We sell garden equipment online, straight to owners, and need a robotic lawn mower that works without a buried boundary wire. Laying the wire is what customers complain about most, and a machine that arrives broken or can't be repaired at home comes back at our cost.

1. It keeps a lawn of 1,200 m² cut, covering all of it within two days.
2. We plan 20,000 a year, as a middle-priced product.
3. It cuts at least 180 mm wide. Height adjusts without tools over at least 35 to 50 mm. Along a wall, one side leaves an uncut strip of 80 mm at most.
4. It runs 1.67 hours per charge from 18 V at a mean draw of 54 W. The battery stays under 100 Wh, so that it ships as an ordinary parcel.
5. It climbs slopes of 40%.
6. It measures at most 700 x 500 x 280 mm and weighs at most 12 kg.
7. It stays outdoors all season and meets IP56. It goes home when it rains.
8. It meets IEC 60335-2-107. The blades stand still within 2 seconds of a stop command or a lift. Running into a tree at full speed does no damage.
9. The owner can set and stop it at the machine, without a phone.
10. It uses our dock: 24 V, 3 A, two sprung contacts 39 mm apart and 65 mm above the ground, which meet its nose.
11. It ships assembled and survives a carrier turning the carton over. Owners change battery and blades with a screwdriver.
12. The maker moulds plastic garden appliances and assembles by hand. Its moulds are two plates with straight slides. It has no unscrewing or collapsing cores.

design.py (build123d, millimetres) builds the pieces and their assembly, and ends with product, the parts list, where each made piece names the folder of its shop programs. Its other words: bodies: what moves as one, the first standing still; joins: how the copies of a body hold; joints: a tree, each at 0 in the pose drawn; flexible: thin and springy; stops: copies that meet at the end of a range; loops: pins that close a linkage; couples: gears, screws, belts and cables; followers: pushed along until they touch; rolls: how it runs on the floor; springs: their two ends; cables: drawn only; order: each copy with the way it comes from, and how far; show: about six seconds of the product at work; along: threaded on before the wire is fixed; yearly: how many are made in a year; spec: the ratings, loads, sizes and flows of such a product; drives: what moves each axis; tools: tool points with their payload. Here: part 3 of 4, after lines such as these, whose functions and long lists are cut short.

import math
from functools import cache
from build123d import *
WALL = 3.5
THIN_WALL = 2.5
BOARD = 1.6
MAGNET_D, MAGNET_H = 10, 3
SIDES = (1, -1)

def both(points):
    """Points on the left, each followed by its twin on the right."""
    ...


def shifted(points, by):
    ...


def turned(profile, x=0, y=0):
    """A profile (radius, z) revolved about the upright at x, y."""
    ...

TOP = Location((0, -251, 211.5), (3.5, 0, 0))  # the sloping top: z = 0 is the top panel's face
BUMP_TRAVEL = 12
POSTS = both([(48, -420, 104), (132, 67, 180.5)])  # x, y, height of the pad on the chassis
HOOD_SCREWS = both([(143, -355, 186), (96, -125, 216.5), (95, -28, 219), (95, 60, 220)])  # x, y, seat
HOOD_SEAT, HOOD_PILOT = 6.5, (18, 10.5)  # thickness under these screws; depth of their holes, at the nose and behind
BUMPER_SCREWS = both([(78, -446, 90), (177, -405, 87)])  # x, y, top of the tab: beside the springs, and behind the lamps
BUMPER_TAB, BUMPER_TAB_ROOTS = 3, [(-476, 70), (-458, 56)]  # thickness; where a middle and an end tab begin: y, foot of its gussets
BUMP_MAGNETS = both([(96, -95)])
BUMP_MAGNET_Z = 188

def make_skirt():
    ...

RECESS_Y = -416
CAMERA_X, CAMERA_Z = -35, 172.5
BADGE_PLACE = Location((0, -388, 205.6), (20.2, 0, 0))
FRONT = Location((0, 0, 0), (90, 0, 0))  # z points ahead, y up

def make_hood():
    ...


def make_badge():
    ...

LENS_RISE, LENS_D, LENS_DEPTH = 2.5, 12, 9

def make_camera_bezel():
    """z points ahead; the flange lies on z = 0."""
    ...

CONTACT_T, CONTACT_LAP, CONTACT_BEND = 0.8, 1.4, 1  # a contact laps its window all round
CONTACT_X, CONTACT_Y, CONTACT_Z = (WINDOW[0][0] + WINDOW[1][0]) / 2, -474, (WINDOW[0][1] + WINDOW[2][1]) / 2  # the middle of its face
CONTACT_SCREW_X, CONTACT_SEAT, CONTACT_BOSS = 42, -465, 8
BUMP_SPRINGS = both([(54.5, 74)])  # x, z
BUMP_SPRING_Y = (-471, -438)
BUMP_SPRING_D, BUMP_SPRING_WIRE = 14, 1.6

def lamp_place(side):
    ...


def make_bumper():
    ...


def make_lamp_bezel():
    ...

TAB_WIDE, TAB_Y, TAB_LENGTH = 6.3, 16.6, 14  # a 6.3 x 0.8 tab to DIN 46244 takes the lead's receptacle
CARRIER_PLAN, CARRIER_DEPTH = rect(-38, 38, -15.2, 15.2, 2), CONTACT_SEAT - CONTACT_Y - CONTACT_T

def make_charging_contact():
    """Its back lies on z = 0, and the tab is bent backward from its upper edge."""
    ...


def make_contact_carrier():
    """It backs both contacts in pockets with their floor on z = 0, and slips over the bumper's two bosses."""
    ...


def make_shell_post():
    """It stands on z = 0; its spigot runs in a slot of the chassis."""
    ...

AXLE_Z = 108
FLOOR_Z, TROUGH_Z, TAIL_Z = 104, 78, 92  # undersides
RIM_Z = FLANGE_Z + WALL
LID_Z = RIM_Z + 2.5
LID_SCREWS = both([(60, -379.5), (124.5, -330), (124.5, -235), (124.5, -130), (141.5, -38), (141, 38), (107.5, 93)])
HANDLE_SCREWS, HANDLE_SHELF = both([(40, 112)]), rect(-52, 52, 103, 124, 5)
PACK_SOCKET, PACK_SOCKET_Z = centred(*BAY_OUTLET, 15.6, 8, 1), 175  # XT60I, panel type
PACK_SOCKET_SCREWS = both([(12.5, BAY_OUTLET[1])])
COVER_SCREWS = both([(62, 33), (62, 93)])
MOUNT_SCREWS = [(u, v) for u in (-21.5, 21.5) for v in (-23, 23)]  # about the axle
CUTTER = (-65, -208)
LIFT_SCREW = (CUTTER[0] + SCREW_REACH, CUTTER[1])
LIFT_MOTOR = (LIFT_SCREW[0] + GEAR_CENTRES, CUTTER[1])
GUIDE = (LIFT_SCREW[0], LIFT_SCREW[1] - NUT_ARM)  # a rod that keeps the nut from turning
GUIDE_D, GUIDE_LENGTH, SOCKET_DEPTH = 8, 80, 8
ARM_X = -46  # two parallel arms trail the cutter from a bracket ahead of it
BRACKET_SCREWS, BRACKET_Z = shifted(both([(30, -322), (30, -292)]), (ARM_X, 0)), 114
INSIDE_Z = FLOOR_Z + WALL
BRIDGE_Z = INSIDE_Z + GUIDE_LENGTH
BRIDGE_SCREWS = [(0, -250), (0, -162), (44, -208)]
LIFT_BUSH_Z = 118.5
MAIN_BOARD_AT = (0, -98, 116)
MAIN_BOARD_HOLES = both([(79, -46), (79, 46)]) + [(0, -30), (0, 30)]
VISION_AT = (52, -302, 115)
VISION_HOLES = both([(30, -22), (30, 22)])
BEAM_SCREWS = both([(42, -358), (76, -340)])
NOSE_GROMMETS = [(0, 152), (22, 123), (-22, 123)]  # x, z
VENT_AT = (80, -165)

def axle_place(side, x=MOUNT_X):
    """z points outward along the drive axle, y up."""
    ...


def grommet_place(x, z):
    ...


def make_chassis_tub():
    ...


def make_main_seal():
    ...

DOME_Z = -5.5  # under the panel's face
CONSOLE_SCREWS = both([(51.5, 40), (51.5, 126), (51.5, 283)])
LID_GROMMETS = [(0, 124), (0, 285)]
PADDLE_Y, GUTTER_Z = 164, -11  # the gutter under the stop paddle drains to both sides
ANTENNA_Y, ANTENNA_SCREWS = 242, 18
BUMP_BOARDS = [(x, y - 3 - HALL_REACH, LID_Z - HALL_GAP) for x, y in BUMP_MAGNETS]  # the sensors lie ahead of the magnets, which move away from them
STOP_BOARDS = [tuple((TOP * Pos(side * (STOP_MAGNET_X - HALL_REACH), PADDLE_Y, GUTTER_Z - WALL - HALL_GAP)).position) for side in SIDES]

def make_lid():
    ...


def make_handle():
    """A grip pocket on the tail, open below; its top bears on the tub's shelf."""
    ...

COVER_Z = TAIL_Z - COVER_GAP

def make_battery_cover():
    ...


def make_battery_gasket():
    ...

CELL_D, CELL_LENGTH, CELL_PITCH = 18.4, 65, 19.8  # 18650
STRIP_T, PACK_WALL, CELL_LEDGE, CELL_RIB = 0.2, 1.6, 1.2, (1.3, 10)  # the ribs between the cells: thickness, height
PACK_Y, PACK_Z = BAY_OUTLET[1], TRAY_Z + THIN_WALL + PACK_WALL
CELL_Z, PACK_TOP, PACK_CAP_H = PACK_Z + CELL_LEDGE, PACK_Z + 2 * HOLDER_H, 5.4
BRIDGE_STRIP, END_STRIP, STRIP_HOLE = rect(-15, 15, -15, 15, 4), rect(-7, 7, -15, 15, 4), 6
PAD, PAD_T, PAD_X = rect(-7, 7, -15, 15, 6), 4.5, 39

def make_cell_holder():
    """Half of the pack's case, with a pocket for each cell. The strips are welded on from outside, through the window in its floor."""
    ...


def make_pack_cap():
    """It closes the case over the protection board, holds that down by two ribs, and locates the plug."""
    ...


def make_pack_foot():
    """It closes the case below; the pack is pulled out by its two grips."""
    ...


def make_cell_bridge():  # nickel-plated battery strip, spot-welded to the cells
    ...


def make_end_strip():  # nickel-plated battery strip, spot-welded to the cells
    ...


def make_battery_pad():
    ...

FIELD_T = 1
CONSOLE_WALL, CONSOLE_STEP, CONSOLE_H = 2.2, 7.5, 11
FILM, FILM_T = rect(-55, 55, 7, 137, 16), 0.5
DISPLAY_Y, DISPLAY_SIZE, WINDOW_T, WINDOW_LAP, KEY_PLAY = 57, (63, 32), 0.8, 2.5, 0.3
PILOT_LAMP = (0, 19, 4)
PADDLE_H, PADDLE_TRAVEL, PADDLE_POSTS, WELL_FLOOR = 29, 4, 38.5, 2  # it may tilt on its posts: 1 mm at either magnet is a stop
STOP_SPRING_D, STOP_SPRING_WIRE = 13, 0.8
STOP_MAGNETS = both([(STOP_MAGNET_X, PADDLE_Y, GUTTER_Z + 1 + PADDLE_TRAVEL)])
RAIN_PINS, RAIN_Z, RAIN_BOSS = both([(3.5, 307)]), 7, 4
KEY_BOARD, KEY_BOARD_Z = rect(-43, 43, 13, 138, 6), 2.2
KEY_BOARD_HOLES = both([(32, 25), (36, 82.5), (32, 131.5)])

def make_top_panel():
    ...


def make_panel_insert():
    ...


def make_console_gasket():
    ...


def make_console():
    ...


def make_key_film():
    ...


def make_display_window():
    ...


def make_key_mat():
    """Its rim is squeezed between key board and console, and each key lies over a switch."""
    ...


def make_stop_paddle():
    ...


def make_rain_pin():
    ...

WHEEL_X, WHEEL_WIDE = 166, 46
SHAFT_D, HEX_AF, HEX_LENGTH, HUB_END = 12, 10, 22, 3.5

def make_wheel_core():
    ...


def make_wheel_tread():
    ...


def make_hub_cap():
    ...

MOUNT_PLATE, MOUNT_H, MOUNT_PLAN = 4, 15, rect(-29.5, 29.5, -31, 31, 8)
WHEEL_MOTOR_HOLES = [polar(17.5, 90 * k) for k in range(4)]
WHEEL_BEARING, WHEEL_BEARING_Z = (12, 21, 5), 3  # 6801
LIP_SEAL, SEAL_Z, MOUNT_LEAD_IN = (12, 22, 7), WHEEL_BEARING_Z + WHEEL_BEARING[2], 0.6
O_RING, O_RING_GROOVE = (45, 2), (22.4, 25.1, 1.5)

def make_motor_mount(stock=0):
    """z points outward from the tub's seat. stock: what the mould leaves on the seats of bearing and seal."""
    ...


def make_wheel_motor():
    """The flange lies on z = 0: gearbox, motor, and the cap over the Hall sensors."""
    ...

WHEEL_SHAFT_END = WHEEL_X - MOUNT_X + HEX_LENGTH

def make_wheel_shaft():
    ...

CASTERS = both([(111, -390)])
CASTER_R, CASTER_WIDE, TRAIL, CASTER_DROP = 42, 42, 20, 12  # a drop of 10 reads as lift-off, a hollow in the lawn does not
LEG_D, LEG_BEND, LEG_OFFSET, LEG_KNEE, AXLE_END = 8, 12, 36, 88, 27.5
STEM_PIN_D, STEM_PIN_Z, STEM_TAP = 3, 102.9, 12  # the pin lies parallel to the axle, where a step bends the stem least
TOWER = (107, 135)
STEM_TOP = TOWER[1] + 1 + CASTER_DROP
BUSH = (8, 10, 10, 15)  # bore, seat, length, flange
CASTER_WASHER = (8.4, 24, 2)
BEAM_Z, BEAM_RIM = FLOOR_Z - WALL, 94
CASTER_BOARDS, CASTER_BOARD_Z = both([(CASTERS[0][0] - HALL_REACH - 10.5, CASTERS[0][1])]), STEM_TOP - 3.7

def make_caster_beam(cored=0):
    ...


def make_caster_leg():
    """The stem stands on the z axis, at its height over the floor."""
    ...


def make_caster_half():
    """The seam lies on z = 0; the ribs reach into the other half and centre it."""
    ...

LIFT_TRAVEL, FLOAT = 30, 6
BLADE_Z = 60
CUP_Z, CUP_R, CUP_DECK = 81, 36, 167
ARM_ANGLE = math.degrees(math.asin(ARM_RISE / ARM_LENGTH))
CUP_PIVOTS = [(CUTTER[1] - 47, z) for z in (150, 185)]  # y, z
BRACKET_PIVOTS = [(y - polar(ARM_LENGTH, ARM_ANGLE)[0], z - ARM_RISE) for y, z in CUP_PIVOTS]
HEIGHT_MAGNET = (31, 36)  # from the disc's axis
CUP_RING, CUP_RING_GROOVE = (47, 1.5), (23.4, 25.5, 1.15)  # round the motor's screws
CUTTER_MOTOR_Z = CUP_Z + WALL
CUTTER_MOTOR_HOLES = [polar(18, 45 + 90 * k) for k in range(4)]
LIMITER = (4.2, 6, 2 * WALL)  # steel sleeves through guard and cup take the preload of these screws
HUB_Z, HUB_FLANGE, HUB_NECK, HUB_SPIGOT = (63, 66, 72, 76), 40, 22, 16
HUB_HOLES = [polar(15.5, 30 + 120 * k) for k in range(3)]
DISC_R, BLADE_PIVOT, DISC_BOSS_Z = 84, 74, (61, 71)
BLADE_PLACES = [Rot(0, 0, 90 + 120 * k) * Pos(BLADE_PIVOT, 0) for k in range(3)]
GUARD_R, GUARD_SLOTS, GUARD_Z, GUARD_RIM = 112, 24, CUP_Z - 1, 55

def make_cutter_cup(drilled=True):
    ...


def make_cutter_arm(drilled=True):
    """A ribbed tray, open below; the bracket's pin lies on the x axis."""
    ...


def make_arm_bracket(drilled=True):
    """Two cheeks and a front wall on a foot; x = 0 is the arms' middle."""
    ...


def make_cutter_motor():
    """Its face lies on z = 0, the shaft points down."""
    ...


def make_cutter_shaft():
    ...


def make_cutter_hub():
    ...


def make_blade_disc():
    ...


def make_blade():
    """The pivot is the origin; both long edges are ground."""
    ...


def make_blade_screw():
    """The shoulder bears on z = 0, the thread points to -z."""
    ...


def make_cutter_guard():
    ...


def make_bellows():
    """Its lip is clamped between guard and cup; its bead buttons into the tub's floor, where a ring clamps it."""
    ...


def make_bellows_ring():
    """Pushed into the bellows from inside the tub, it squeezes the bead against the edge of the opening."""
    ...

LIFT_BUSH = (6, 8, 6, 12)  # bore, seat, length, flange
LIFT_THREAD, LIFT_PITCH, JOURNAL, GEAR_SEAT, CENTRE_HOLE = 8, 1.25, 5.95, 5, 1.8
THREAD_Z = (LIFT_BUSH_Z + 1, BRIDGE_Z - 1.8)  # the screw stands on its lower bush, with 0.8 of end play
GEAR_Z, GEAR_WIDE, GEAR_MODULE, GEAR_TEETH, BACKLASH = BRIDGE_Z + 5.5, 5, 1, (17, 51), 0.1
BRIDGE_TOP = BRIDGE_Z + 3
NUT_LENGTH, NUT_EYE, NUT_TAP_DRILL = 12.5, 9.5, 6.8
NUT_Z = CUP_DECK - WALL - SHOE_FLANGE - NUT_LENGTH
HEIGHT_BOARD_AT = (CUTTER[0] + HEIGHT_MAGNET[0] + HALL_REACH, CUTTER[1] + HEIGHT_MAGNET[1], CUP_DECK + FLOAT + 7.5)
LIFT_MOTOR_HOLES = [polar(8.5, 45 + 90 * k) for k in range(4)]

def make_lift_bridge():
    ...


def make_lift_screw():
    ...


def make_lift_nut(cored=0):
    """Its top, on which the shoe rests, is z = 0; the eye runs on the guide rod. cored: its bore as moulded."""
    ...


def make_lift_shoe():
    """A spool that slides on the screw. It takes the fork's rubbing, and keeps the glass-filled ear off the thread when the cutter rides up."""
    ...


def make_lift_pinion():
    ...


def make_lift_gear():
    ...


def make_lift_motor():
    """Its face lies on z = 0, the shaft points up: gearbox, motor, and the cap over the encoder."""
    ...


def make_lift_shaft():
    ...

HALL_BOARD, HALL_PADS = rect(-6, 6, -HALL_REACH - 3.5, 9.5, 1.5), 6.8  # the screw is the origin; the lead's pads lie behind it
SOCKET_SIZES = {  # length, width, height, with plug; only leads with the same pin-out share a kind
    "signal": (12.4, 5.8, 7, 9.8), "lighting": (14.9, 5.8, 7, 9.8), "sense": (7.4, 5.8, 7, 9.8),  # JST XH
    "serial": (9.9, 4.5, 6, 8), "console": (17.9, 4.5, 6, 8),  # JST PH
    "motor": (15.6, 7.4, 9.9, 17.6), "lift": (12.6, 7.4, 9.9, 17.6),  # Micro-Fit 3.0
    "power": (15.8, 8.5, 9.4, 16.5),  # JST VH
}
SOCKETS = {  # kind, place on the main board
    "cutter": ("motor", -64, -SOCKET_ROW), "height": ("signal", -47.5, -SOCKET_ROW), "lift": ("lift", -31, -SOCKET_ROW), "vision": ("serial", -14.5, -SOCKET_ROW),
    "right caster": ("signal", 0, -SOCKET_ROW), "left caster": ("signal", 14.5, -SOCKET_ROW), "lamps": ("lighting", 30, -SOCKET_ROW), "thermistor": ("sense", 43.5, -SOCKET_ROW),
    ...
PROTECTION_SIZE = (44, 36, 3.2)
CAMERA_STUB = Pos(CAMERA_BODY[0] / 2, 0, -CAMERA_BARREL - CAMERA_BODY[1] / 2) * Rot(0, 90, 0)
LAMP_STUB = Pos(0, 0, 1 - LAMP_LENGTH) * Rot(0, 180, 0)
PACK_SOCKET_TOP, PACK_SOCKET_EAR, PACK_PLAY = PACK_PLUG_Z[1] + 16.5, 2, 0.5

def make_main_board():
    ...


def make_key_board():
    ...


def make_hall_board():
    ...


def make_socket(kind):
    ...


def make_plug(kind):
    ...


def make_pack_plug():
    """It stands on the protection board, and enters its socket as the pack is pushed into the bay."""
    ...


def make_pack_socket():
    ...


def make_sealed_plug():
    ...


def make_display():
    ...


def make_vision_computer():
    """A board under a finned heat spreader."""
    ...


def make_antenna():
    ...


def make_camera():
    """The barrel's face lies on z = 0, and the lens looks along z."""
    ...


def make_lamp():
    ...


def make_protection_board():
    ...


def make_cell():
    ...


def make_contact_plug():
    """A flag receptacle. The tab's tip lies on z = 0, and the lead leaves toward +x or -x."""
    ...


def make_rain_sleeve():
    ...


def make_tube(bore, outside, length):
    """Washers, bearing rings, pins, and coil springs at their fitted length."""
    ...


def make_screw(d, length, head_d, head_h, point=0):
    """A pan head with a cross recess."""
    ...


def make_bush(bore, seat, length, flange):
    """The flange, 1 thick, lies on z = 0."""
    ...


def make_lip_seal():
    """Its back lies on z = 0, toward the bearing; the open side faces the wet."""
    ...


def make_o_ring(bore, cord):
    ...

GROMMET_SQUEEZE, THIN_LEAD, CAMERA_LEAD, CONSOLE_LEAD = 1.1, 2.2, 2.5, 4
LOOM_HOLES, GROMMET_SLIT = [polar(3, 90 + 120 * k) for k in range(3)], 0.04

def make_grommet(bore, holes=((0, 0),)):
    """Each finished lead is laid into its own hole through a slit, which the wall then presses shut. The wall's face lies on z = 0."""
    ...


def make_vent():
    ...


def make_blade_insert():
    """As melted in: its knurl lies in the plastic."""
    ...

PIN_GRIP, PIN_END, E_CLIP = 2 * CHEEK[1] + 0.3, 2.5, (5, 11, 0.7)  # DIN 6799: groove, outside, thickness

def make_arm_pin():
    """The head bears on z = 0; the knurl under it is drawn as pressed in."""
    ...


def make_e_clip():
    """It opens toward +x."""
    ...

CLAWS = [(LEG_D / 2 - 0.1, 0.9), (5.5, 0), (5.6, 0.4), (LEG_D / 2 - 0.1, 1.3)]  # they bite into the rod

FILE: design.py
def make_axle_cap():
    with BuildPart() as cap:
        add(turned([*CLAWS[:2], (8, 0), (8, 2.2), (6.4, 4.4), (3.6, 5.9), (0, 6.3), (0, 5.9), (3.4, 5.5), (6.1, 4.1), (7.6, 2.1), (7.6, 0.4), *CLAWS[2:]]))
    return cap.part


def make_axle_clip():
    with BuildPart() as clip:
        add(turned([*CLAWS[:2], (8, 0), (8, 0.4), *CLAWS[2:]]))
    return clip.part


def make_bump_spring():
    return make_tube(BUMP_SPRING_D - 2 * BUMP_SPRING_WIRE, BUMP_SPRING_D, BUMP_SPRING_Y[1] - BUMP_SPRING_Y[0])


STOP_SPRING_LENGTH = PADDLE_H - THIN_WALL


def make_stop_spring():
    return make_tube(STOP_SPRING_D - 2 * STOP_SPRING_WIRE, STOP_SPRING_D, STOP_SPRING_LENGTH)


# ---------------------------------------------------------------- places
UNDER = Rot(0, 180, 0)  # turned over
AHEAD, BEHIND, UP, DOWN = (0, -1, 0), (0, 1, 0), (0, 0, 1), (0, 0, -1)
AXIS = Pos(*CUTTER)
WHEELS = [axle_place(side, WHEEL_X) for side in SIDES]
MOUNTS = [axle_place(side) for side in SIDES]
CASTER_AXLES = [Pos(x, y + TRAIL, CASTER_R) * Rot(0, 90, 0) for x, y in CASTERS]
CASTER_END_PLAY = 1.2  # a nylon wheel swells in wet grass
CASTER_PLAY = (CASTER_WIDE + CASTER_END_PLAY) / 2
CARRIER_PLACE = Pos(0, CONTACT_Y + CONTACT_T, CONTACT_Z) * FRONT
CONTACTS = [CARRIER_PLACE * Pos(side * CONTACT_X, 0) for side in SIDES]
TERMINALS = [place * Pos(0, TAB_Y + CONTACT_T / 2, -TAB_LENGTH) for place in CONTACTS]
ARM_PINS = [Plane.YZ.location * Pos(y, z, ARM_X - PIN_GRIP / 2) for y, z in CUP_PIVOTS + BRACKET_PIVOTS]
UNDER_GUARD = [AXIS * Pos(x, y, CUP_Z - WALL) for x, y in CUTTER_MOTOR_HOLES]
BEZEL_PLACE = Pos(CAMERA_X, RECESS_Y, CAMERA_Z) * FRONT
CAMERA_PLACE = BEZEL_PLACE * Pos(0, LENS_RISE, -LENS_DEPTH)
HALL_SEATS = ([Pos(*at, CASTER_BOARD_Z) * Rot(0, 0, side * 90) for at, side in zip(CASTER_BOARDS, SIDES)] + [Pos(*HEIGHT_BOARD_AT) * Rot(0, 0, -90) * UNDER]
              + [Pos(*at) * Rot(0, 0, turn) * UNDER for at, turn in zip(BUMP_BOARDS + STOP_BOARDS, (180, 180, 90, -90))])  # z points away from each boss
HALL_PLACES = HALL_SEATS[:3] + [seat * Pos(0, 0, BOARD) * UNDER for seat in HALL_SEATS[3:]]  # those in the lid face their boss
NOSE_SEALS, LID_SEALS = [grommet_place(x, z) for x, z in NOSE_GROMMETS], [TOP * Pos(x, y, DOME_Z) for x, y in LID_GROMMETS]
LID_SEALS[1] *= Rot(0, 0, 180)
STUBS = [*(lamp_place(side) * LAMP_STUB for side in SIDES), CAMERA_PLACE * CAMERA_STUB]
UNDER_LID = [[TOP * Pos(x, y, DOME_Z - WALL) * UNDER for x, y in screws] for screws in (CONSOLE_SCREWS, both([(ANTENNA_SCREWS, ANTENNA_Y)]))]
ON_MOUNTS = [place * Pos(u, v, MOUNT_PLATE) for place in MOUNTS for u, v in WHEEL_MOTOR_HOLES]
UNDER_DISC = [AXIS * Pos(x, y, HUB_Z[0]) * UNDER for x, y in [(0, 0), *HUB_HOLES]]
PACK_PLACE = Pos(0, PACK_Y)
CELL_TOP = CELL_Z + CELL_LENGTH
MOTOR_TURN = 180  # a tooth of the pinion stands in a gap of the gear
BLADE_SEAT = DISC_BOSS_Z[0]
POST_FOOT = WALL + 0.3
POST_WASHER, SMALL_WASHER, STEM_WASHER, WHEEL_WASHER = (4.3, 16, 1.2), (4.3, 12, 1), (8.4, 16, 1.6), (5.3, 15, 1)
SEALING_WASHER, PLAIN_WASHER = (4.3, 8, 1), (4.3, 9, 0.8)


def socket_places(kind):
    return [Pos(*MAIN_BOARD_AT) * Pos(x, y, BOARD) for size, x, y in SOCKETS.values() if size == kind]


if __name__ == "__main__":
    short_screw, screw, long_screw, post_screw = (make_screw(4.2, length, 8, 3.4, 3.3) for length in (13, 16, 25, 32))
    tiny_screw, small_screw = make_screw(2.2, 6.5, 4.2, 1.8, 1.8), make_screw(2.9, 9.5, 5.5, 2.4, 2.3)
    m4x10, m4x12, m4x16 = (make_screw(4, length, 8, 3.1) for length in (10, 12, 16))
    on_seal = Pos(0, 0, SEALING_WASHER[2])
    magnet, small_washer = make_tube(0, MAGNET_D, MAGNET_H), make_tube(*SMALL_WASHER)
    core, tread, cap, mount = make_wheel_core(), make_wheel_tread(), make_hub_cap(), make_motor_mount()
    leg, half, holder, bridge_strip, end_strip = make_caster_leg(), make_caster_half(), make_cell_holder(), make_cell_bridge(), make_end_strip()
    assembly = Compound(children=[
        Location() * make_chassis_tub(),  # Chassis tub-1
        Location() * make_lid(),  # Lid-1
        Pos(0, 0, RIM_Z) * make_main_seal(),  # Main seal-1
        Location() * make_handle(),  # Handle-1
        NOSE_SEALS[0] * make_grommet(CAMERA_LEAD),  # Camera grommet-1
        LID_SEALS[0] * make_grommet(CONSOLE_LEAD),  # Console grommet-1
        *[place * make_grommet(THIN_LEAD, LOOM_HOLES) for place in (*NOSE_SEALS[1:], LID_SEALS[1])],  # Loom grommet
        *[place * make_tube(*SEALING_WASHER) for place in ON_MOUNTS + UNDER_LID[0] + UNDER_LID[1]],  # Sealing washer
        Pos(*VENT_AT, FLOOR_Z) * UNDER * make_vent(),  # Vent-1
        *[Pos(x, y, LID_Z + WALL) * screw for x, y in LID_SCREWS],  # Lid screw
        *[Pos(x, y, LID_Z + WALL) * long_screw for x, y in HANDLE_SCREWS],  # Handle screw

        Location() * make_skirt(),  # Skirt-1
        Location() * make_hood(),  # Hood-1
        BADGE_PLACE * make_badge(),  # Badge-1
        BEZEL_PLACE * make_camera_bezel(),  # Camera bezel-1
        CAMERA_PLACE * make_camera(),  # Camera-1
        *[Pos(x, y, seat - WALL) * UNDER * short_screw for x, y, seat in HOOD_SCREWS[:2]],  # Nose screw
        *[Pos(x, y, seat - HOOD_SEAT) * UNDER * screw for x, y, seat in HOOD_SCREWS[2:]],  # Hood screw
        *[Pos(x, y, BUMP_MAGNET_Z) * magnet for x, y in BUMP_MAGNETS],  # Bump magnet
        *[Pos(*post) * make_shell_post() for post in POSTS],  # Shell post
        *[Pos(x, y, pad - POST_FOOT) * UNDER * make_tube(*POST_WASHER) for x, y, pad in POSTS],  # Post washer
        *[Pos(x, y, pad - POST_FOOT - POST_WASHER[2]) * UNDER * post_screw for x, y, pad in POSTS],  # Post screw
        Location() * make_bumper(),  # Bumper-1
        *[Pos(x, y, z - BUMPER_TAB) * UNDER * screw for x, y, z in BUMPER_SCREWS],  # Bumper screw
        *[Pos(x, BUMP_SPRING_Y[1], z) * FRONT * make_bump_spring() for x, z in BUMP_SPRINGS],  # Bump spring
        *[lamp_place(side) * make_lamp_bezel() for side in SIDES],  # Lamp bezel
        *[lamp_place(side) * make_lamp() for side in SIDES],  # Lamp
        *[place * make_sealed_plug() for place in STUBS],  # Sealed plug
        *[place * make_charging_contact() for place in CONTACTS],  # Charging contact
        CARRIER_PLACE * make_contact_carrier(),  # Contact carrier-1
        *[CARRIER_PLACE * Pos(side * CONTACT_SCREW_X, 0, -CARRIER_DEPTH - THIN_WALL) * UNDER * small_screw for side in SIDES],  # Contact screw
        *[place * make_contact_plug() for place in TERMINALS],  # Contact plug

        TOP * make_top_panel(),  # Top panel-1
        TOP * Pos(0, 0, -FIELD_T) * make_panel_insert(),  # Panel insert-1
        TOP * Pos(0, 0, DOME_Z) * make_console_gasket(),  # Console gasket-1
        TOP * make_console(),  # Console-1
        TOP * Pos(0, 0, CONSOLE_H - FILM_T) * make_key_film(),  # Key film-1
        TOP * Pos(0, 0, CONSOLE_H - FILM_T - WINDOW_T) * make_display_window(),  # Display window-1
        TOP * Pos(*PILOT_LAMP[:2], CONSOLE_H) * UNDER * make_tube(0, PILOT_LAMP[2] - 0.1, 5),  # Light pipe-1
        TOP * make_key_mat(),  # Key mat-1
        TOP * Pos(0, 0, KEY_BOARD_Z) * make_key_board(),  # Key board-1
        TOP * Pos(0, DISPLAY_Y, KEY_BOARD_Z + BOARD) * make_display(),  # Display-1
        *[TOP * Pos(x, y, KEY_BOARD_Z) * UNDER * tiny_screw for x, y in KEY_BOARD_HOLES],  # Key board screw
        *[TOP * Pos(x, y, RAIN_Z) * make_rain_pin() for x, y in RAIN_PINS],  # Rain pin
        *[TOP * Pos(x, y, RAIN_Z - RAIN_BOSS) * make_rain_sleeve() for x, y in RAIN_PINS],  # Rain sleeve
        TOP * make_stop_paddle(),  # Stop paddle-1
        *[TOP * Pos(*place) * magnet for place in STOP_MAGNETS],  # Stop magnet
        *[TOP * Pos(side * PADDLE_POSTS, PADDLE_Y) * make_stop_spring() for side in SIDES],  # Stop spring
        *[TOP * Pos(side * PADDLE_POSTS, PADDLE_Y, -WELL_FLOOR) * UNDER * small_washer for side in SIDES],  # Paddle washer
        *[TOP * Pos(side * PADDLE_POSTS, PADDLE_Y, -WELL_FLOOR - SMALL_WASHER[2]) * UNDER * short_screw for side in SIDES],  # Paddle screw
        *[place * on_seal * screw for place in UNDER_LID[0]],  # Console screw
        TOP * Pos(0, ANTENNA_Y, DOME_Z) * make_antenna(),  # Antenna-1
        *[place * on_seal * m4x10 for place in UNDER_LID[1]],  # Antenna screw

        Pos(*MAIN_BOARD_AT) * make_main_board(),  # Main board-1
        *[place * make_socket("signal") for place in socket_places("signal")],  # Signal socket
        *[place * make_plug("signal") for place in socket_places("signal")],  # Signal plug
        *[place * make_socket("motor") for place in socket_places("motor")],  # Motor socket
        *[place * make_plug("motor") for place in socket_places("motor")],  # Motor plug
        *[place * make_socket("power") for place in socket_places("power")],  # Power socket
        *[place * make_plug("power") for place in socket_places("power")],  # Power plug
        *[place * make_socket("serial") for place in socket_places("serial")],  # Serial socket
        *[place * make_plug("serial") for place in socket_places("serial")],  # Serial plug
        *[place * make_socket("lighting") for place in socket_places("lighting")],  # Lighting socket
        *[place * make_plug("lighting") for place in socket_places("lighting")],  # Lighting plug
        *[place * make_socket("sense") for place in socket_places("sense")],  # Sense socket
        *[place * make_plug("sense") for place in socket_places("sense")],  # Sense plug
        *[place * make_socket("console") for place in socket_places("console")],  # Console socket
        *[place * make_plug("console") for place in socket_places("console")],  # Console plug
        *[place * make_socket("lift") for place in socket_places("lift")],  # Lift socket
        *[place * make_plug("lift") for place in socket_places("lift")],  # Lift plug
        *[Pos(*MAIN_BOARD_AT) * Pos(x, y, BOARD) * small_screw for x, y in MAIN_BOARD_HOLES],  # Main board screw
        Pos(*VISION_AT) * make_vision_computer(),  # Vision computer-1
        *[Pos(*VISION_AT) * Pos(x, y, BOARD) * small_screw for x, y in VISION_HOLES],  # Vision screw
        *[place * make_hall_board() for place in HALL_PLACES],  # Hall board
        *[seat * Pos(0, 0, BOARD) * small_screw for seat in HALL_SEATS],  # Hall board screw

        *[PACK_PLACE * place * holder for place in (Pos(0, 0, PACK_Z), Pos(0, 0, PACK_TOP) * UNDER)],  # Cell holder
        *[PACK_PLACE * Pos(k * CELL_PITCH, side * CELL_PITCH / 2) * (Pos(0, 0, CELL_TOP) * UNDER if k % 2 else Pos(0, 0, CELL_Z)) * make_cell() for k in range(-2, 3) for side in SIDES],  # Cell
        *[PACK_PLACE * Pos(k * CELL_PITCH, 0, z) * bridge_strip for k, z in ((-1.5, CELL_Z - STRIP_T), (0.5, CELL_Z - STRIP_T), (-0.5, CELL_TOP), (1.5, CELL_TOP))],  # Cell bridge
        *[PACK_PLACE * Pos(k * CELL_PITCH, 0, z) * end_strip for k, z in ((2, CELL_Z - STRIP_T), (-2, CELL_TOP))],  # End strip
        PACK_PLACE * Pos(0, 0, PACK_TOP) * make_protection_board(),  # Protection board-1
        PACK_PLACE * Pos(0, 0, PACK_TOP) * make_pack_cap(),  # Pack cap-1
        PACK_PLACE * Pos(0, 0, PACK_Z) * make_pack_foot(),  # Pack foot-1
        Location() * make_pack_plug(),  # Pack plug-1
        Location() * make_pack_socket(),  # Pack socket-1
        *[Pos(x, y, PACK_SOCKET_Z + PACK_SOCKET_EAR) * small_screw for x, y in PACK_SOCKET_SCREWS],  # Socket screw
        *[PACK_PLACE * Pos(side * PAD_X, 0, PACK_TOP + PACK_CAP_H) * make_battery_pad() for side in SIDES],  # Battery pad
        Location() * make_battery_cover(),  # Battery cover-1
        Pos(0, 0, COVER_Z) * make_battery_gasket(),  # Battery gasket-1
        *[Pos(x, y, COVER_Z - WALL) * UNDER * screw for x, y in COVER_SCREWS],  # Cover screw

        *[place * mount for place in MOUNTS],  # Motor mount
        *[place * make_wheel_motor() for place in MOUNTS],  # Wheel motor
        *[place * make_wheel_shaft() for place in MOUNTS],  # Wheel shaft
        *[place * Pos(0, 0, WHEEL_BEARING_Z) * make_tube(15.4, *WHEEL_BEARING[1:]) for place in MOUNTS],  # Bearing outer ring
        *[place * Pos(0, 0, WHEEL_BEARING_Z) * make_tube(WHEEL_BEARING[0], 14.9, WHEEL_BEARING[2]) for place in MOUNTS],  # Bearing inner ring
        *[place * Pos(0, 0, SEAL_Z + 0.1) * make_lip_seal() for place in MOUNTS],  # Lip seal
        *[place * Pos(0, 0, O_RING_GROOVE[2] / 2) * make_o_ring(*O_RING) for place in MOUNTS],  # Mount seal
        *[place * on_seal * m4x10 for place in ON_MOUNTS],  # Wheel motor screw
        *[place * Pos(u, v, MOUNT_PLATE) * screw for place in MOUNTS for u, v in MOUNT_SCREWS],  # Mount screw
        *[place * core for place in WHEELS],  # Wheel core
        *[place * tread for place in WHEELS],  # Wheel tread
        *[place * cap for place in WHEELS],  # Hub cap
        *[place * Pos(0, 0, HEX_LENGTH + HUB_END) * make_tube(*WHEEL_WASHER) for place in WHEELS],  # Wheel washer
        *[place * Pos(0, 0, HEX_LENGTH + HUB_END + WHEEL_WASHER[2]) * make_screw(5, 16, 9.5, 3.7) for place in WHEELS],  # Wheel screw

        Location() * make_caster_beam(),  # Caster beam-1
        *[Pos(x, y, BEAM_Z) * UNDER * screw for x, y in BEAM_SCREWS],  # Beam screw
        *[Pos(x, y) * place * make_bush(*BUSH) for place in (Pos(0, 0, TOWER[0]) * UNDER, Pos(0, 0, TOWER[1])) for x, y in CASTERS],  # Caster bush
        *[Pos(x, y) * leg for x, y in CASTERS],  # Caster leg
        *[Pos(x - LEG_D, y, STEM_PIN_Z) * Rot(0, 90, 0) * make_tube(1.8, STEM_PIN_D, 2 * LEG_D) for x, y in CASTERS],  # Stem pin
        *[Pos(x, y, STEM_PIN_Z + STEM_PIN_D / 2) * make_tube(*STEM_WASHER) for x, y in CASTERS],  # Stem washer
        *[Pos(x, y, STEM_TOP) * small_washer for x, y in CASTERS],  # Stem retainer
        *[Pos(x, y, STEM_TOP + SMALL_WASHER[2]) * make_tube(4, MAGNET_D, MAGNET_H) for x, y in CASTERS],  # Stem magnet
        *[Pos(x, y, STEM_TOP + SMALL_WASHER[2] + MAGNET_H) * m4x12 for x, y in CASTERS],  # Stem screw
        *[place * flip * half for place in CASTER_AXLES for flip in (Location(), Rot(180, 0, 0))],  # Caster half
        *[place * UNDER * Pos(0, 0, CASTER_PLAY) * make_axle_clip() for place in CASTER_AXLES],  # Axle clip
        *[place * Pos(0, 0, CASTER_PLAY) * make_tube(*CASTER_WASHER) for place in CASTER_AXLES],  # Caster washer
        *[place * Pos(0, 0, CASTER_PLAY + CASTER_WASHER[2]) * make_axle_cap() for place in CASTER_AXLES],  # Axle cap

        Pos(*GUIDE, INSIDE_Z) * make_tube(0, GUIDE_D, GUIDE_LENGTH),  # Guide rod-1
        *[Pos(*LIFT_SCREW) * place * make_bush(*LIFT_BUSH) for place in (Pos(0, 0, LIFT_BUSH_Z), Pos(0, 0, BRIDGE_Z) * UNDER)],  # Lift bush
        Pos(*LIFT_SCREW) * make_lift_screw(),  # Lift screw-1
        Pos(*LIFT_SCREW, NUT_Z + NUT_LENGTH) * make_lift_nut(),  # Lift nut-1
        Pos(*LIFT_SCREW, NUT_Z + NUT_LENGTH) * make_lift_shoe(),  # Lift shoe-1
        Pos(*LIFT_SCREW, GEAR_Z) * Rot(0, 0, MOTOR_TURN) * make_lift_gear(),  # Lift gear-1
        Location() * make_lift_bridge(),  # Lift bridge-1
        *[Pos(x, y, BRIDGE_TOP) * screw for x, y in BRIDGE_SCREWS],  # Bridge screw
        Pos(*LIFT_MOTOR, BRIDGE_Z) * make_lift_motor(),  # Lift motor-1
        Pos(*LIFT_MOTOR, BRIDGE_Z) * Rot(0, 0, MOTOR_TURN) * make_lift_shaft(),  # Lift shaft-1
        Pos(*LIFT_MOTOR, GEAR_Z) * Rot(0, 0, MOTOR_TURN) * make_lift_pinion(),  # Lift pinion-1
        *[Pos(x, y, BRIDGE_TOP) * make_screw(2.5, 6, 5, 2.1) for x, y in shifted(LIFT_MOTOR_HOLES, LIFT_MOTOR)],  # Lift motor screw

        AXIS * make_cutter_cup(),  # Cutter cup-1
        Pos(ARM_X, 0) * make_arm_bracket(),  # Arm bracket-1
        *[Pos(x, y, BRACKET_Z + WALL) * screw for x, y in BRACKET_SCREWS],  # Bracket screw
        *[Pos(ARM_X, y, z) * Rot(ARM_ANGLE, 0, 0) * make_cutter_arm() for y, z in BRACKET_PIVOTS],  # Cutter arm
        *[place * make_arm_pin() for place in ARM_PINS],  # Arm pin
        *[place * Pos(0, 0, PIN_GRIP + 0.02) * Rot(0, 0, -90) * make_e_clip() for place in ARM_PINS],  # Arm clip
        AXIS * Pos(0, 0, CUTTER_MOTOR_Z - CUP_RING_GROOVE[2] / 2) * make_o_ring(*CUP_RING),  # Cup seal-1
        AXIS * Pos(*HEIGHT_MAGNET, CUP_DECK + 1.5 - MAGNET_H) * magnet,  # Height magnet-1
        AXIS * make_bellows(),  # Bellows-1
        AXIS * make_bellows_ring(),  # Bellows ring-1
        AXIS * make_cutter_guard(),  # Cutter guard-1
        AXIS * Pos(0, 0, CUTTER_MOTOR_Z) * make_cutter_motor(),  # Cutter motor-1
        *[place * make_tube(*LIMITER) for place in UNDER_GUARD],  # Screw sleeve
        *[place * UNDER * make_tube(*PLAIN_WASHER) for place in UNDER_GUARD],  # Cutter motor washer
        *[place * UNDER * Pos(0, 0, PLAIN_WASHER[2]) * m4x16 for place in UNDER_GUARD],  # Cutter motor screw
        AXIS * make_cutter_shaft(),  # Cutter shaft-1
        AXIS * make_cutter_hub(),  # Cutter hub-1
        *[place * small_washer for place in UNDER_DISC],  # Hub washer
        *[place * Pos(0, 0, SMALL_WASHER[2]) * m4x10 for place in UNDER_DISC],  # Hub screw
        AXIS * make_blade_disc(),  # Blade disc-1
        *[AXIS * place * Pos(0, 0, BLADE_SEAT) * UNDER * make_blade_insert() for place in BLADE_PLACES],  # Blade insert
        *[AXIS * place * Pos(0, 0, BLADE_Z) * make_blade() for place in BLADE_PLACES],  # Blade
        *[AXIS * place * Pos(0, 0, BLADE_SEAT) * UNDER * make_blade_screw() for place in BLADE_PLACES],  # Blade screw
    ])


# ---------------------------------------------------------------- product
def at(place, *point):
    return [round(v, 2) for v in (place * Pos(*point)).position]


def copies(name, *numbers):
    """Copy number, or copies first to last."""
    return [f"{name}-{k}" for k in range(numbers[0], numbers[-1] + 1)]


def made(name, material, finish, **more):
    return {name: {"folder": name.lower().replace(" ", "_"), "material": material, "finish": finish, **more}}


def bought(what, *names, **more):
    return {name: {"bought": what, **more} for name in names}


def tapped(d, pitch, holes, z0, z1):
    return [{"male": False, "d": d, "pitch": pitch, "from": [round(x, 2), round(y, 2), z0], "to": [round(x, 2), round(y, 2), z1]} for x, y in holes]


def put(names, way=UP, travel=40, **more):
    return {"put": [f"{names}-1"] if isinstance(names, str) else names, "from": list(way), "travel": travel, **more}


def group(name, first, *steps):
    return {"group": name, "steps": [{"put": first}, *steps]}


def joint(name, kind, on, place, axis, **more):
    return {"name": name, "type": kind, "on": on, "moves": name, "at": list(place), "axis": list(axis), **more}


def lead(d, start, *points, end=DOWN, colour="black"):
    """A cable that leaves along start and arrives along end; a point is (x, y, z) on the chassis, and may name its body and its direction."""
    places, through = [Vector(p[:3]) for p in points], []
    for k, point in enumerate(points):
        body = next((v for v in point[3:] if isinstance(v, str)), "chassis")
        way = next((v for v in point[3:] if not isinstance(v, str)), start if k == 0 else end if k == len(points) - 1 else None)
        way = Vector(way) if way else (places[k] - places[k - 1]).normalized() + (places[k + 1] - places[k]).normalized()
        through.append([body, [round(v, 1) for v in places[k]], [round(v, 2) for v in way.normalized()]])
    return {"d": d, "finish": f"{colour} rubber", "through": through}

def plug(name, aside=0):
    kind, x, y = SOCKETS[name]
    return at(Pos(*MAIN_BOARD_AT), x + aside, y, BOARD + SOCKET_SIZES[kind][3])


def arch(name, x, y, rise, aside=0):
    """The last bend of a lead that comes from x, y: level, and then down into its plug."""
    end = Vector(plug(name, aside))
    way = Vector(end.X - x, end.Y - y, 0).normalized()
    return (*(end - way * rise + Vector(0, 0, rise + 2)), tuple(way)), tuple(end)


def pads(number):
    """Where a Hall board's lead is soldered, on the side of its screw's head."""
    return at(HALL_SEATS[number], 0, HALL_PADS, BOARD)


def through(seal, hole=(0, 0)):
    """A lead's way in through a grommet."""
    way = Vector(at(seal, 0, 0, -100)) - seal.position
    return [(*at(seal, *hole, z), tuple(way)) for z in (3, -7)]


def nose(side, k):
    """Strand k of the loom from a nose grommet along the left wall."""
    lane, aside = 134 - 3 * k, side * 1.6
    return [*through(NOSE_SEALS[1 if side > 0 else 2], LOOM_HOLES[-side * k % 3]), (50 + aside, -341 - aside, lane, (1, 0.25, 0)), (92 + aside, -315, lane, (0.4, 1, 0)),
            (96 + aside, -270, lane, BEHIND), (96 + aside, -195, lane, BEHIND)]


def pack(x, z, y=0):
    return x, PACK_Y + y, z


def console(*points):
    return [at(TOP, *point) for point in points]


DARK, LIGHT, BLACK = "#60626e plastic", "#d0d3d4 plastic", "#232325 plastic"
TILT, TILT_DOWN = ([round(way * v, 4) for v in (0, -math.sin(math.radians(TOP.orientation.X)), math.cos(math.radians(TOP.orientation.X)))] for way in SIDES)
NAMED_SIDES = list(zip(("left", "right"), SIDES, (1, 2)))
WHEEL_DRIVE = "brushless planetary gear motor 42 mm, 18 V 35 W, 100:1, 4.5 N m, 41 rpm, with Hall sensors"
CUTTER_DRIVE = "brushless motor 52 mm, 18 V 45 W, 0.15 N m, 2800 rpm, with Hall sensors and sealed bearings"
LIFT_DRIVE = "dc gear motor 22 mm, planetary 19:1, 12 V 5 W, 400 rpm, 0.07 N m, with Hall encoder"
CONNECTORS = {"Signal": "JST XH 4-way, 3 A", "Motor": "Micro-Fit 3.0 8-way, 8.5 A", "Power": "JST VH 4-way, 10 A", "Serial": "JST PH 4-way, 2 A",
              "Lighting": "JST XH 5-way, 3 A", "Sense": "JST XH 2-way, 3 A", "Console": "JST PH 8-way, 2 A", "Lift": "Micro-Fit 3.0 6-way, 8.5 A"}
PLUGS = [(name, k + 1) for name in CONNECTORS for k in range(len(socket_places(name.lower())))]
TURNS_A_MM = 360 / LIFT_PITCH
MINUS_LEAD, RIB_CORNER = 2 * CELL_PITCH + END_STRIP[1][0] + 0.6, 2.3  # the pack's leads rise in the corners of the holders' ribs
ON_PROTECTION = (PROTECTION_SIZE[0] / 2 - 0.5, PACK_TOP + BOARD + 0.5)

product = {
    "name": "Wire-free robotic lawn mower",
    "yearly": 20000,
    "pieces": {
        **made("Skirt", "ASA", DARK), **made("Hood", "ASA", LIGHT), **made("Bumper", "ASA", DARK), **made("Badge", "ASA", "#3a3b41 plastic"),
        **made("Camera bezel", "ASA", "#33353f plastic"), **made("Lamp bezel", "ASA", "#454755 plastic"), **made("Shell post", "acetal (POM)", BLACK),
        **made("Charging contact", "brass C260", "nickel"), **made("Contact carrier", "ASA", DARK), **made("Bump spring", "stainless steel 304", "stainless steel"),
        **made("Top panel", "ASA", "#6c6e79 plastic"), **made("Panel insert", "ASA", "#6c6e79 plastic"), **made("Console gasket", "foam", "black foam"),
        **made("Console", "ASA", DARK), **made("Key film", "PC", "#6c6e79 plastic"), **made("Display window", "PC", "clear"), **made("Key mat", "silicone", "#74767f rubber"),
        **made("Stop paddle", "ASA", "#f8483f plastic"), **made("Stop spring", "stainless steel 304", "stainless steel"), **made("Rain pin", "stainless steel 304", "stainless steel"),
        **made("Chassis tub", "PP-GF30", BLACK), **made("Lid", "PC-ABS", BLACK), **made("Main seal", "silicone", "grey rubber"), **made("Handle", "PP-GF30", BLACK),
        **made("Battery cover", "PC-ABS", BLACK), **made("Battery gasket", "foam", "black foam"), **made("Battery pad", "foam", "grey foam"),
        **made("Cell holder", "PC-ABS V0", BLACK), **made("Pack cap", "PC-ABS V0", BLACK), **made("Pack foot", "PC-ABS V0", BLACK),
        **made("Cell bridge", "steel DC01", "nickel"), **made("End strip", "steel DC01", "nickel"),  # from strip that is bought plated
        **made("Main board", "FR4", "green"), **made("Key board", "FR4", "green"), **made("Hall board", "FR4", "green"),
        **made("Motor mount", "PA6-GF30", BLACK), **made("Wheel core", "ASA", BLACK), **made("Wheel tread", "TPE", "#2b2b2b rubber"), **made("Hub cap", "ASA", DARK),
        **made("Caster beam", "PA6-GF30", BLACK), **made("Caster half", "PA6", BLACK),
        **made("Caster leg", "stainless steel 304", "stainless steel", threads=tapped(4, 0.7, [(0, 0)], STEM_TOP, STEM_TOP - STEM_TAP)),
        **made("Lift bridge", "PA6-GF30", BLACK), **made("Lift gear", "acetal (POM)", "white plastic"), **made("Lift pinion", "PA6", "ivory plastic"),
        **made("Lift screw", "stainless steel 303", "stainless steel", threads=[{"male": True, "d": LIFT_THREAD, "pitch": LIFT_PITCH, "from": [0, 0, THREAD_Z[0]], "to": [0, 0, THREAD_Z[1]]}]),
        **made("Lift nut", "acetal (POM)", "white plastic", threads=tapped(LIFT_THREAD, LIFT_PITCH, [(0, 0)], 0, -NUT_LENGTH)),
        **made("Lift shoe", "acetal (POM)", "white plastic"), **made("Cutter cup", "PA6-GF30", BLACK), **made("Cutter arm", "PA6-GF30", BLACK), **made("Arm bracket", "PA6-GF30", BLACK),
        **made("Cutter guard", "PP-GF30", "#45464a plastic"), **made("Bellows ring", "PP-GF30", BLACK), **made("Bellows", "rubber EPDM", "black rubber"),  # 50 Shore A
        **made("Cutter hub", "aluminium 6061-T6", "aluminium", threads=tapped(4, 0.7, HUB_HOLES, *HUB_Z[1:3])),
        **made("Blade disc", "PA6-GF30", BLACK), **made("Blade", "stainless steel 420", "stainless steel"),

        **bought(WHEEL_DRIVE, "Wheel motor", material="steel", finish="zinc steel", grams=680, threads=tapped(4, 0.7, WHEEL_MOTOR_HOLES, 0, -8)),
        **bought(WHEEL_DRIVE, "Wheel shaft", material="steel", finish="steel", grams=40, threads=tapped(5, 0.8, [(0, 0)], WHEEL_SHAFT_END, WHEEL_SHAFT_END - 15)),
        **bought(CUTTER_DRIVE, "Cutter motor", material="steel", finish="zinc steel", grams=540, threads=tapped(4, 0.7, CUTTER_MOTOR_HOLES, 0, 9)),
        **bought(CUTTER_DRIVE, "Cutter shaft", material="steel", finish="steel", grams=10, threads=tapped(4, 0.7, [(0, 0)], HUB_Z[0] + 0.5, HUB_Z[0] + 11.5)),
        **bought(LIFT_DRIVE, "Lift motor", material="steel", finish="zinc steel", grams=80, threads=tapped(2.5, 0.45, LIFT_MOTOR_HOLES, 0, -4)),
        **bought(LIFT_DRIVE, "Lift shaft", material="steel", finish="steel", grams=2),
        **bought("lithium-ion cell 18650, 3.6 V 2.5 Ah, 20 A, with an insulating ring at its plus end", "Cell", material="steel", finish="#2f6fb0 plastic", grams=46),
        **bought("lithium-ion protection board 5S, 18 V 15 A, 30 A peak, with balancing and two 10k thermistors on leads", "Protection board", material="FR4", finish="green plastic", grams=8),
        **bought("vision computer module 5 V 5 W with heat spreader", "Vision computer", material="aluminium", finish="black aluminium", grams=70),
        **bought("sealed RTK satellite antenna with receiver and correction radio, IP67, with a moulded-on lead, 5 V 1 W", "Antenna", material="ceramic", finish="ivory plastic", grams=65,
                 threads=tapped(4, 0.7, both([(ANTENNA_SCREWS, 0)]), 0, 7)),
        **bought("sealed camera module with M12 lens and socket, 5 V 0.5 W", "Camera", material="glass", finish="#10202c plastic", grams=9),
        **bought("sealed LED lamp 16 mm with socket, 5 V 0.5 W", "Lamp", material="PC", finish="chrome", grams=3),
        **bought("graphic LCD 128 x 64 with backlight, 3.3 V 0.1 W", "Display", material="glass", finish="#d5d7e2 plastic", grams=18),
        **{f"{name} {part}": {"bought": f"{part} {what}", "material": "PA6", "finish": "white plastic", "grams": 1} for name, what in CONNECTORS.items() for part in ("socket", "plug")},
        **bought("plug XT60I for a board, 30 A, with shrouded contacts and a signal pin", "Pack plug", material="PA6", finish="yellow plastic", grams=3.5),
        **bought("socket XT60I for a panel, 30 A, with a signal pin, holes 25 apart", "Pack socket", material="PA6", finish="yellow plastic", grams=5),
        **bought("sealed push-on plug 8 mm, IP67, 1 A", "Sealed plug", material="PA6", finish="black plastic", grams=1),
        **bought("light pipe 4 x 5, clear", "Light pipe", material="PC", finish="clear", grams=0.1),
        **bought("insulated flag receptacle 6.3 x 0.8 with a latch, for 1 mm2 wire, 10 A", "Contact plug", material="PA6", finish="red plastic", grams=1),
        **bought("solder sleeve with sealing adhesive for a 2 mm pin", "Rain sleeve", material="PA6", finish="black plastic", grams=0.1),
        **bought("MAGNET 10x3", "Bump magnet", "Stop magnet", "Height magnet"),
        **bought("ring magnet 10 x 4 x 3, magnetised along, neodymium", "Stem magnet", material="neodymium magnet", finish="nickel", grams=1.5),
        **bought("BEARING 6801", "Bearing outer ring", "Bearing inner ring"),
        **bought("rotary shaft seal 12 x 22 x 7, type AS with a dust lip, stainless spring, nbr", "Lip seal", material="rubber", finish="black rubber", grams=4.1),
        **bought("ORING 45x2", "Mount seal"), **bought("ORING 47x1.5", "Cup seal"),
        **bought("sealing washer M4, 4.3 x 8 x 1, stainless with a bonded EPDM face", "Sealing washer", material="stainless steel", finish="stainless steel", grams=0.2),
        **{name: {"bought": f"split sealing grommet EPDM for a 20 mm hole in a 3.5 mm wall, IP66, for {leads}", "material": "rubber", "finish": "black rubber", "grams": 3.5, "flexible": True}
           for name, leads in (("Camera grommet", "one 2.5 mm lead"), ("Console grommet", "one 4 mm lead"), ("Loom grommet", "three 2.2 mm leads"))},
        **bought("snap-in membrane vent for a 12 mm hole, IP67", "Vent", material="PA6", finish="black plastic", grams=1),
        **bought("flanged plain bush 8 x 10 x 10, flange 15, plastic", "Caster bush", material="filled pa6 with solid lubricant", finish="dark grey plastic", grams=0.55),
        **bought("flanged plain bush 6 x 8 x 6, flange 12, plastic", "Lift bush", material="filled pa6 with solid lubricant", finish="dark grey plastic", grams=0.3),
        **bought("slotted spring pin ISO 8752 3 x 16, stainless", "Stem pin", material="stainless steel", finish="stainless steel", grams=0.53, flexible=True),
        **bought("push-on axle cap 8 mm, domed, steel", "Axle cap", material="spring steel", finish="chrome", grams=1.5, flexible=True),
        **bought("push-on retaining washer 8 mm, spring steel", "Axle clip", material="spring steel", finish="zinc steel", grams=0.5, flexible=True),
        **bought("large or penny washer ISO7093 M8, 24 x 2, zinc steel", "Caster washer", material="steel", finish="zinc steel", grams=6.2),
        **bought("large or penny washer ISO7093 M5, 15 x 1, zinc steel", "Wheel washer", material="steel", finish="zinc steel", grams=1.2),
        **bought("large or penny washer ISO7093 M4, 12 x 1, zinc steel", "Paddle washer", "Stem retainer", "Hub washer", material="steel", finish="zinc steel", grams=0.8),
        **bought("large or penny washer M4, 16 x 1.2, zinc steel", "Post washer", material="steel", finish="zinc steel", grams=1.8),
        **bought("ISO7089 M8", "Stem washer"), **bought("ISO7089 M4", "Cutter motor washer"), **bought("ISO2338 8x80", "Guide rod"),
        **bought("clevis pin 6 x 48, knurled 6.2 under its head, with a groove for a retaining washer, stainless", "Arm pin", material="stainless steel", finish="stainless steel", grams=11.3),
        **bought("retaining washer DIN 6799 5, spring steel", "Arm clip", material="spring steel", finish="blackened steel", grams=0.3, flexible=True),
        **bought("compression limiter for M4, 4.2 x 6 x 7, stainless", "Screw sleeve", material="stainless steel", finish="stainless steel", grams=0.8),
        **bought("heat-set threaded insert M4 x 8, knurled 6.3, for a 5.6 hole, brass", "Blade insert", material="brass", finish="brass", grams=1.1, threads=tapped(4, 0.7, [(0, 0)], 0, -8)),
        **bought("mower blade screw M4 x 6 with a 5.5 x 1 shoulder", "Blade screw", material="stainless steel", finish="stainless steel", grams=1.7,
                 threads=[{"male": True, "d": 4, "pitch": 0.7, "from": [0, 0, 0], "to": [0, 0, -6]}]),
        **bought("TAPPING 4.2x13", "Nose screw", "Paddle screw"),
        **bought("TAPPING 4.2x16", "Lid screw", "Hood screw", "Bumper screw", "Mount screw", "Bridge screw", "Console screw", "Beam screw", "Bracket screw"),
        **bought("TAPPING 4.2x16", "Cover screw"),
        **bought("TAPPING 4.2x25", "Handle screw"), **bought("TAPPING 4.2x32", "Post screw"),
        **bought("TAPPING 2.2x6.5", "Key board screw"), **bought("TAPPING 2.9x9.5", "Main board screw", "Vision screw", "Contact screw", "Hall board screw", "Socket screw"),
        # All machine screws, the blade screws too, are stainless and come with a locking patch on the thread
        **bought("ISO7045 M2.5x6", "Lift motor screw"), **bought("ISO7045 M4x10", "Antenna screw", "Wheel motor screw", "Hub screw"),
        **bought("ISO7045 M4x12", "Stem screw"), **bought("ISO7045 M4x16", "Cutter motor screw"), **bought("ISO7045 M5x16", "Wheel screw"),
    },
    "bodies": {
        "chassis": ["Chassis tub-1"],
        "shell": ["Skirt-1", "Hood-1", "Badge-1", "Camera bezel-1", "Camera-1", "Bumper-1", "Contact carrier-1", *copies("Hood screw", 1, 6), *copies("Sealed plug", 1, 3),
                  *(c for name in ("Shell post", "Post washer", "Post screw", "Bumper screw") for c in copies(name, 1, 4)),
                  *(c for name in ("Nose screw", "Bump magnet", "Lamp bezel", "Lamp", "Charging contact", "Contact plug", "Contact screw") for c in copies(name, 1, 2))],
        "stop paddle": ["Stop paddle-1", *copies("Stop magnet", 1, 2), *copies("Paddle washer", 1, 2), *copies("Paddle screw", 1, 2)],
        **{f"{name} wheel": [f"{part}-{k}" for part in ("Wheel core", "Wheel tread", "Hub cap", "Wheel washer", "Wheel screw", "Wheel shaft", "Bearing inner ring")] for name, _, k in NAMED_SIDES},
        **{f"{name} caster": [f"{part}-{k}" for part in ("Caster leg", "Stem pin", "Stem washer", "Stem retainer", "Stem magnet", "Stem screw", "Axle clip", "Caster washer", "Axle cap")]
           for name, _, k in NAMED_SIDES},
        **{f"{name} caster wheel": copies("Caster half", 2 * k - 1, 2 * k) for name, _, k in NAMED_SIDES},
        "cutting height": ["Lift nut-1"],
        "lift screw": ["Lift screw-1", "Lift gear-1"],
        "lift motor": ["Lift shaft-1", "Lift pinion-1"],
        "float": ["Lift shoe-1"],
        "lower arm": ["Cutter arm-1"],
        "upper arm": ["Cutter arm-2"],
        "carriage": ["Cutter cup-1", "Height magnet-1", "Cutter guard-1", "Cutter motor-1", "Cup seal-1", *copies("Arm pin", 1, 2), *copies("Arm clip", 1, 2),
                     *(c for name in ("Screw sleeve", "Cutter motor washer", "Cutter motor screw") for c in copies(name, 1, 4))],
        "blade disc": ["Cutter shaft-1", "Cutter hub-1", "Blade disc-1", *copies("Hub washer", 1, 4), *copies("Hub screw", 1, 4), *copies("Blade insert", 1, 3), *copies("Blade screw", 1, 3)],
        **{f"blade {k}": [f"Blade-{k}"] for k in (1, 2, 3)},
    },
    "joins": [
        ["Badge-1", "Hood-1", "glue"], ["Camera bezel-1", "Hood-1", "glue"], ["Camera-1", "Camera bezel-1", "glue"], ["Panel insert-1", "Top panel-1", "glue"],
        ["Key film-1", "Console-1", "glue"], ["Display window-1", "Console-1", "glue"], ["Height magnet-1", "Cutter cup-1", "glue"],
        ["Display-1", "Key board-1", "solder"], ["Vent-1", "Chassis tub-1", "snap"], ["Battery gasket-1", "Battery cover-1", "glue"],
        ["Console gasket-1", "Lid-1", "glue"], *([name, "Lid-1", "press"] for name in ("Console grommet-1", "Loom grommet-3")),
        *([name, "Chassis tub-1", "press"] for name in ("Camera grommet-1", *copies("Loom grommet", 1, 2))),
        ["Light pipe-1", "Console-1", "glue"], ["Pack plug-1", "Protection board-1", "solder"], ["Guide rod-1", "Chassis tub-1", "press"], ["Bellows ring-1", "Bellows-1", "press"],
        ["Lift gear-1", "Lift screw-1", "press"], ["Lift pinion-1", "Lift shaft-1", "press"], ["Lift bush-1", "Chassis tub-1", "press"], ["Lift bush-2", "Lift bridge-1", "press"],
        *([f"{a}-{k}", b if b[-1].isdigit() else f"{b}-{k}", how] for k in (1, 2) for a, b, how in (
            ("Bump magnet", "Skirt-1", "glue"), ("Lamp bezel", "Bumper-1", "glue"), ("Lamp", "Lamp bezel", "glue"), ("Rain pin", "Console-1", "press"), ("Battery pad", "Pack cap-1", "glue"),
            ("Stop magnet", "Stop paddle-1", "glue"), ("Rain sleeve", "Rain pin", "solder"), ("Contact plug", "Charging contact", "press"),
            ("Bearing outer ring", "Motor mount", "press"), ("Lip seal", "Motor mount", "press"), ("Wheel tread", "Wheel core", "overmould"),
            ("Hub cap", "Wheel core", "snap"), ("Stem pin", "Caster leg", "press"), ("Axle clip", "Caster leg", "press"), ("Axle cap", "Caster leg", "press"))),
        *([f"Bearing inner ring-{k}", f"Wheel shaft-{k}", "glue"] for k in (1, 2)),  # retaining compound of medium strength (Loctite 641), a thin film on the degreased seat
        # The caster wheels and the pack's case are welded by ultrasound
        *([*copies("Caster half", k, k + 1), "weld"] for k in (1, 3)), [*copies("Cell holder", 1, 2), "weld"], ["Pack foot-1", "Cell holder-1", "weld"], ["Pack cap-1", "Cell holder-2", "weld"],
        *([bush, "Caster beam-1", "press"] for bush in copies("Caster bush", 1, 4)), *([f"Arm clip-{k}", f"Arm pin-{k}", "snap"] for k in range(1, 5)),
        *([f"Arm pin-{k}", "Cutter cup-1" if k < 3 else "Arm bracket-1", "press"] for k in range(1, 5)),
        *([insert, "Blade disc-1", "press"] for insert in copies("Blade insert", 1, 3)),  # melted in
        *([f"{name} socket-{k}", "Main board-1", "solder"] for name, k in PLUGS),
        # Plugs hold by their contacts and latches, and can be pulled again
        *([f"{name} plug-{k}", f"{name} socket-{k}", "press"] for name, k in [*PLUGS, ("Pack", 1)]),
        *([sealed, unit, "press"] for sealed, unit in zip(copies("Sealed plug", 1, 3), ("Lamp-1", "Lamp-2", "Camera-1"))),
        *([strip, cell, "weld"] for strip, cells in (("Cell bridge-1", (1, 4)), ("Cell bridge-2", (5, 8)), ("Cell bridge-3", (3, 6)), ("Cell bridge-4", (7, 10)), ("End strip-1", (9, 10)),
                                                    ("End strip-2", (1, 2))) for cell in copies("Cell", *cells)),
    ],
    "joints": [
        *(joint(f"{name} wheel", "hinge", "chassis", (side * WHEEL_X, 0, AXLE_Z), (1, 0, 0)) for name, side, _ in NAMED_SIDES),
        *(joint(f"{name} caster", "turn-slide", "chassis", (*CASTERS[k - 1], TOWER[0]), UP, range=[-CASTER_DROP, 0], holds_by="load", lifted=True) for name, _, k in NAMED_SIDES),
        *(joint(f"{name} caster wheel", "hinge", f"{name} caster", at(CASTER_AXLES[k - 1]), (1, 0, 0)) for name, _, k in NAMED_SIDES),
        joint("cutting height", "slide", "chassis", (*LIFT_SCREW, NUT_Z), UP, range=[-LIFT_TRAVEL, 0]),
        joint("lift screw", "hinge", "chassis", (*LIFT_SCREW, GEAR_Z), UP),
        joint("lift motor", "hinge", "chassis", (*LIFT_MOTOR, GEAR_Z), UP),
        joint("float", "slide", "cutting height", (*LIFT_SCREW, NUT_Z + NUT_LENGTH), UP, range=[0, LIFT_TRAVEL + FLOAT], after={"cutting height": -LIFT_TRAVEL}),
        *(joint(f"{name} arm", "hinge", "chassis", (ARM_X, *pivot), (1, 0, 0)) for name, pivot in zip(("lower", "upper"), BRACKET_PIVOTS)),
        joint("carriage", "hinge", "lower arm", (ARM_X, *CUP_PIVOTS[0]), (1, 0, 0)),
        joint("blade disc", "hinge", "carriage", (*CUTTER, HUB_Z[1]), UP),
        *(joint(f"blade {k}", "hinge", "blade disc", at(AXIS * place, 0, 0, BLADE_Z), UP, holds_by="load") for k, place in enumerate(BLADE_PLACES, 1)),
        joint("shell", "slide", "chassis", (0, *POSTS[0][1:]), BEHIND, range=[0, BUMP_TRAVEL]),
        joint("stop paddle", "slide", "chassis", at(TOP, 0, PADDLE_Y, 0), TILT, range=[-PADDLE_TRAVEL, 0]),
    ],
    "loops": [{"between": ["upper arm", "carriage"], "at": [ARM_X, *CUP_PIVOTS[1]], "axis": [1, 0, 0]},
              {"between": ["carriage", "float"], "at": [*LIFT_SCREW, CUP_DECK - WALL / 2], "axis": [1, 0, 0], "type": "slot", "along": list(BEHIND)}],
    "stops": [
        {"joint": "shell", "at": 0, "between": ["Shell post-1", "Caster beam-1"]}, {"joint": "shell", "at": BUMP_TRAVEL, "between": ["Bumper-1", "Caster beam-1"]},
        {"joint": "stop paddle", "at": 0, "between": ["Paddle washer-1", "Console-1"]}, {"joint": "stop paddle", "at": -PADDLE_TRAVEL, "between": ["Stop paddle-1", "Console-1"]},
        {"joint": "float", "at": LIFT_TRAVEL + FLOAT, "between": ["Cutter cup-1", "Lift bridge-1"]},
        {"joint": "cutting height", "at": -LIFT_TRAVEL, "between": ["Lift nut-1", "Lift bush-1"]},
    ],
    "couples": [
        {"follows": "lift screw", "drive": "cutting height", "ratio": -TURNS_A_MM, "between": ["Lift screw-1", "Lift nut-1"]},
        {"follows": "lift motor", "drive": "lift screw", "ratio": -GEAR_TEETH[1] / GEAR_TEETH[0], "between": ["Lift pinion-1", "Lift gear-1"]},
    ],
    "followers": [{"joint": "float", "between": ["Lift shoe-1", "Lift nut-1"], "toward": -1}],
    "springs": [
        *({"copy": f"Bump spring-{k}", "from": ["chassis", [x, BUMP_SPRING_Y[1], z]], "to": ["shell", [x, BUMP_SPRING_Y[0], z]]} for k, (x, z) in enumerate(BUMP_SPRINGS, 1)),
        *({"copy": f"Stop spring-{k}", "from": ["chassis", at(TOP, side * PADDLE_POSTS, PADDLE_Y, 0)], "to": ["stop paddle", at(TOP, side * PADDLE_POSTS, PADDLE_Y, STOP_SPRING_LENGTH)]}
          for _, side, k in NAMED_SIDES),
        {"copy": "Bellows-1", "from": ["chassis", [*CUTTER, INSIDE_Z]], "to": ["carriage", [*CUTTER, GUARD_Z]]},  # a boot that stretches with under 2 N, and no spring
    ],
    "rolls": {"along": list(AHEAD), "wheels": [*([f"{name} wheel", f"Wheel tread-{k}"] for name, _, k in NAMED_SIDES),
                                               *([f"{name} caster wheel", *copies("Caster half", 2 * k - 1, 2 * k)] for name, _, k in NAMED_SIDES)]},
    "drives": [
        *({"joint": f"{name} wheel", "by": [f"Wheel motor-{k}", f"Wheel shaft-{k}"], "rated": 4.5, "peak": 9, "speed": 240} for name, _, k in NAMED_SIDES),
        {"joint": "blade disc", "by": ["Cutter motor-1", "Cutter shaft-1"], "rated": 0.15, "peak": 0.3, "speed": 16800},
        {"joint": "cutting height", "by": ["Lift motor-1", "Lift shaft-1"], "rated": 150, "peak": 250, "speed": 2.5},
    ],
    "tools": [{"on": "Blade disc-1", "at": [*CUTTER, BLADE_Z], "payload_kg": 0}],
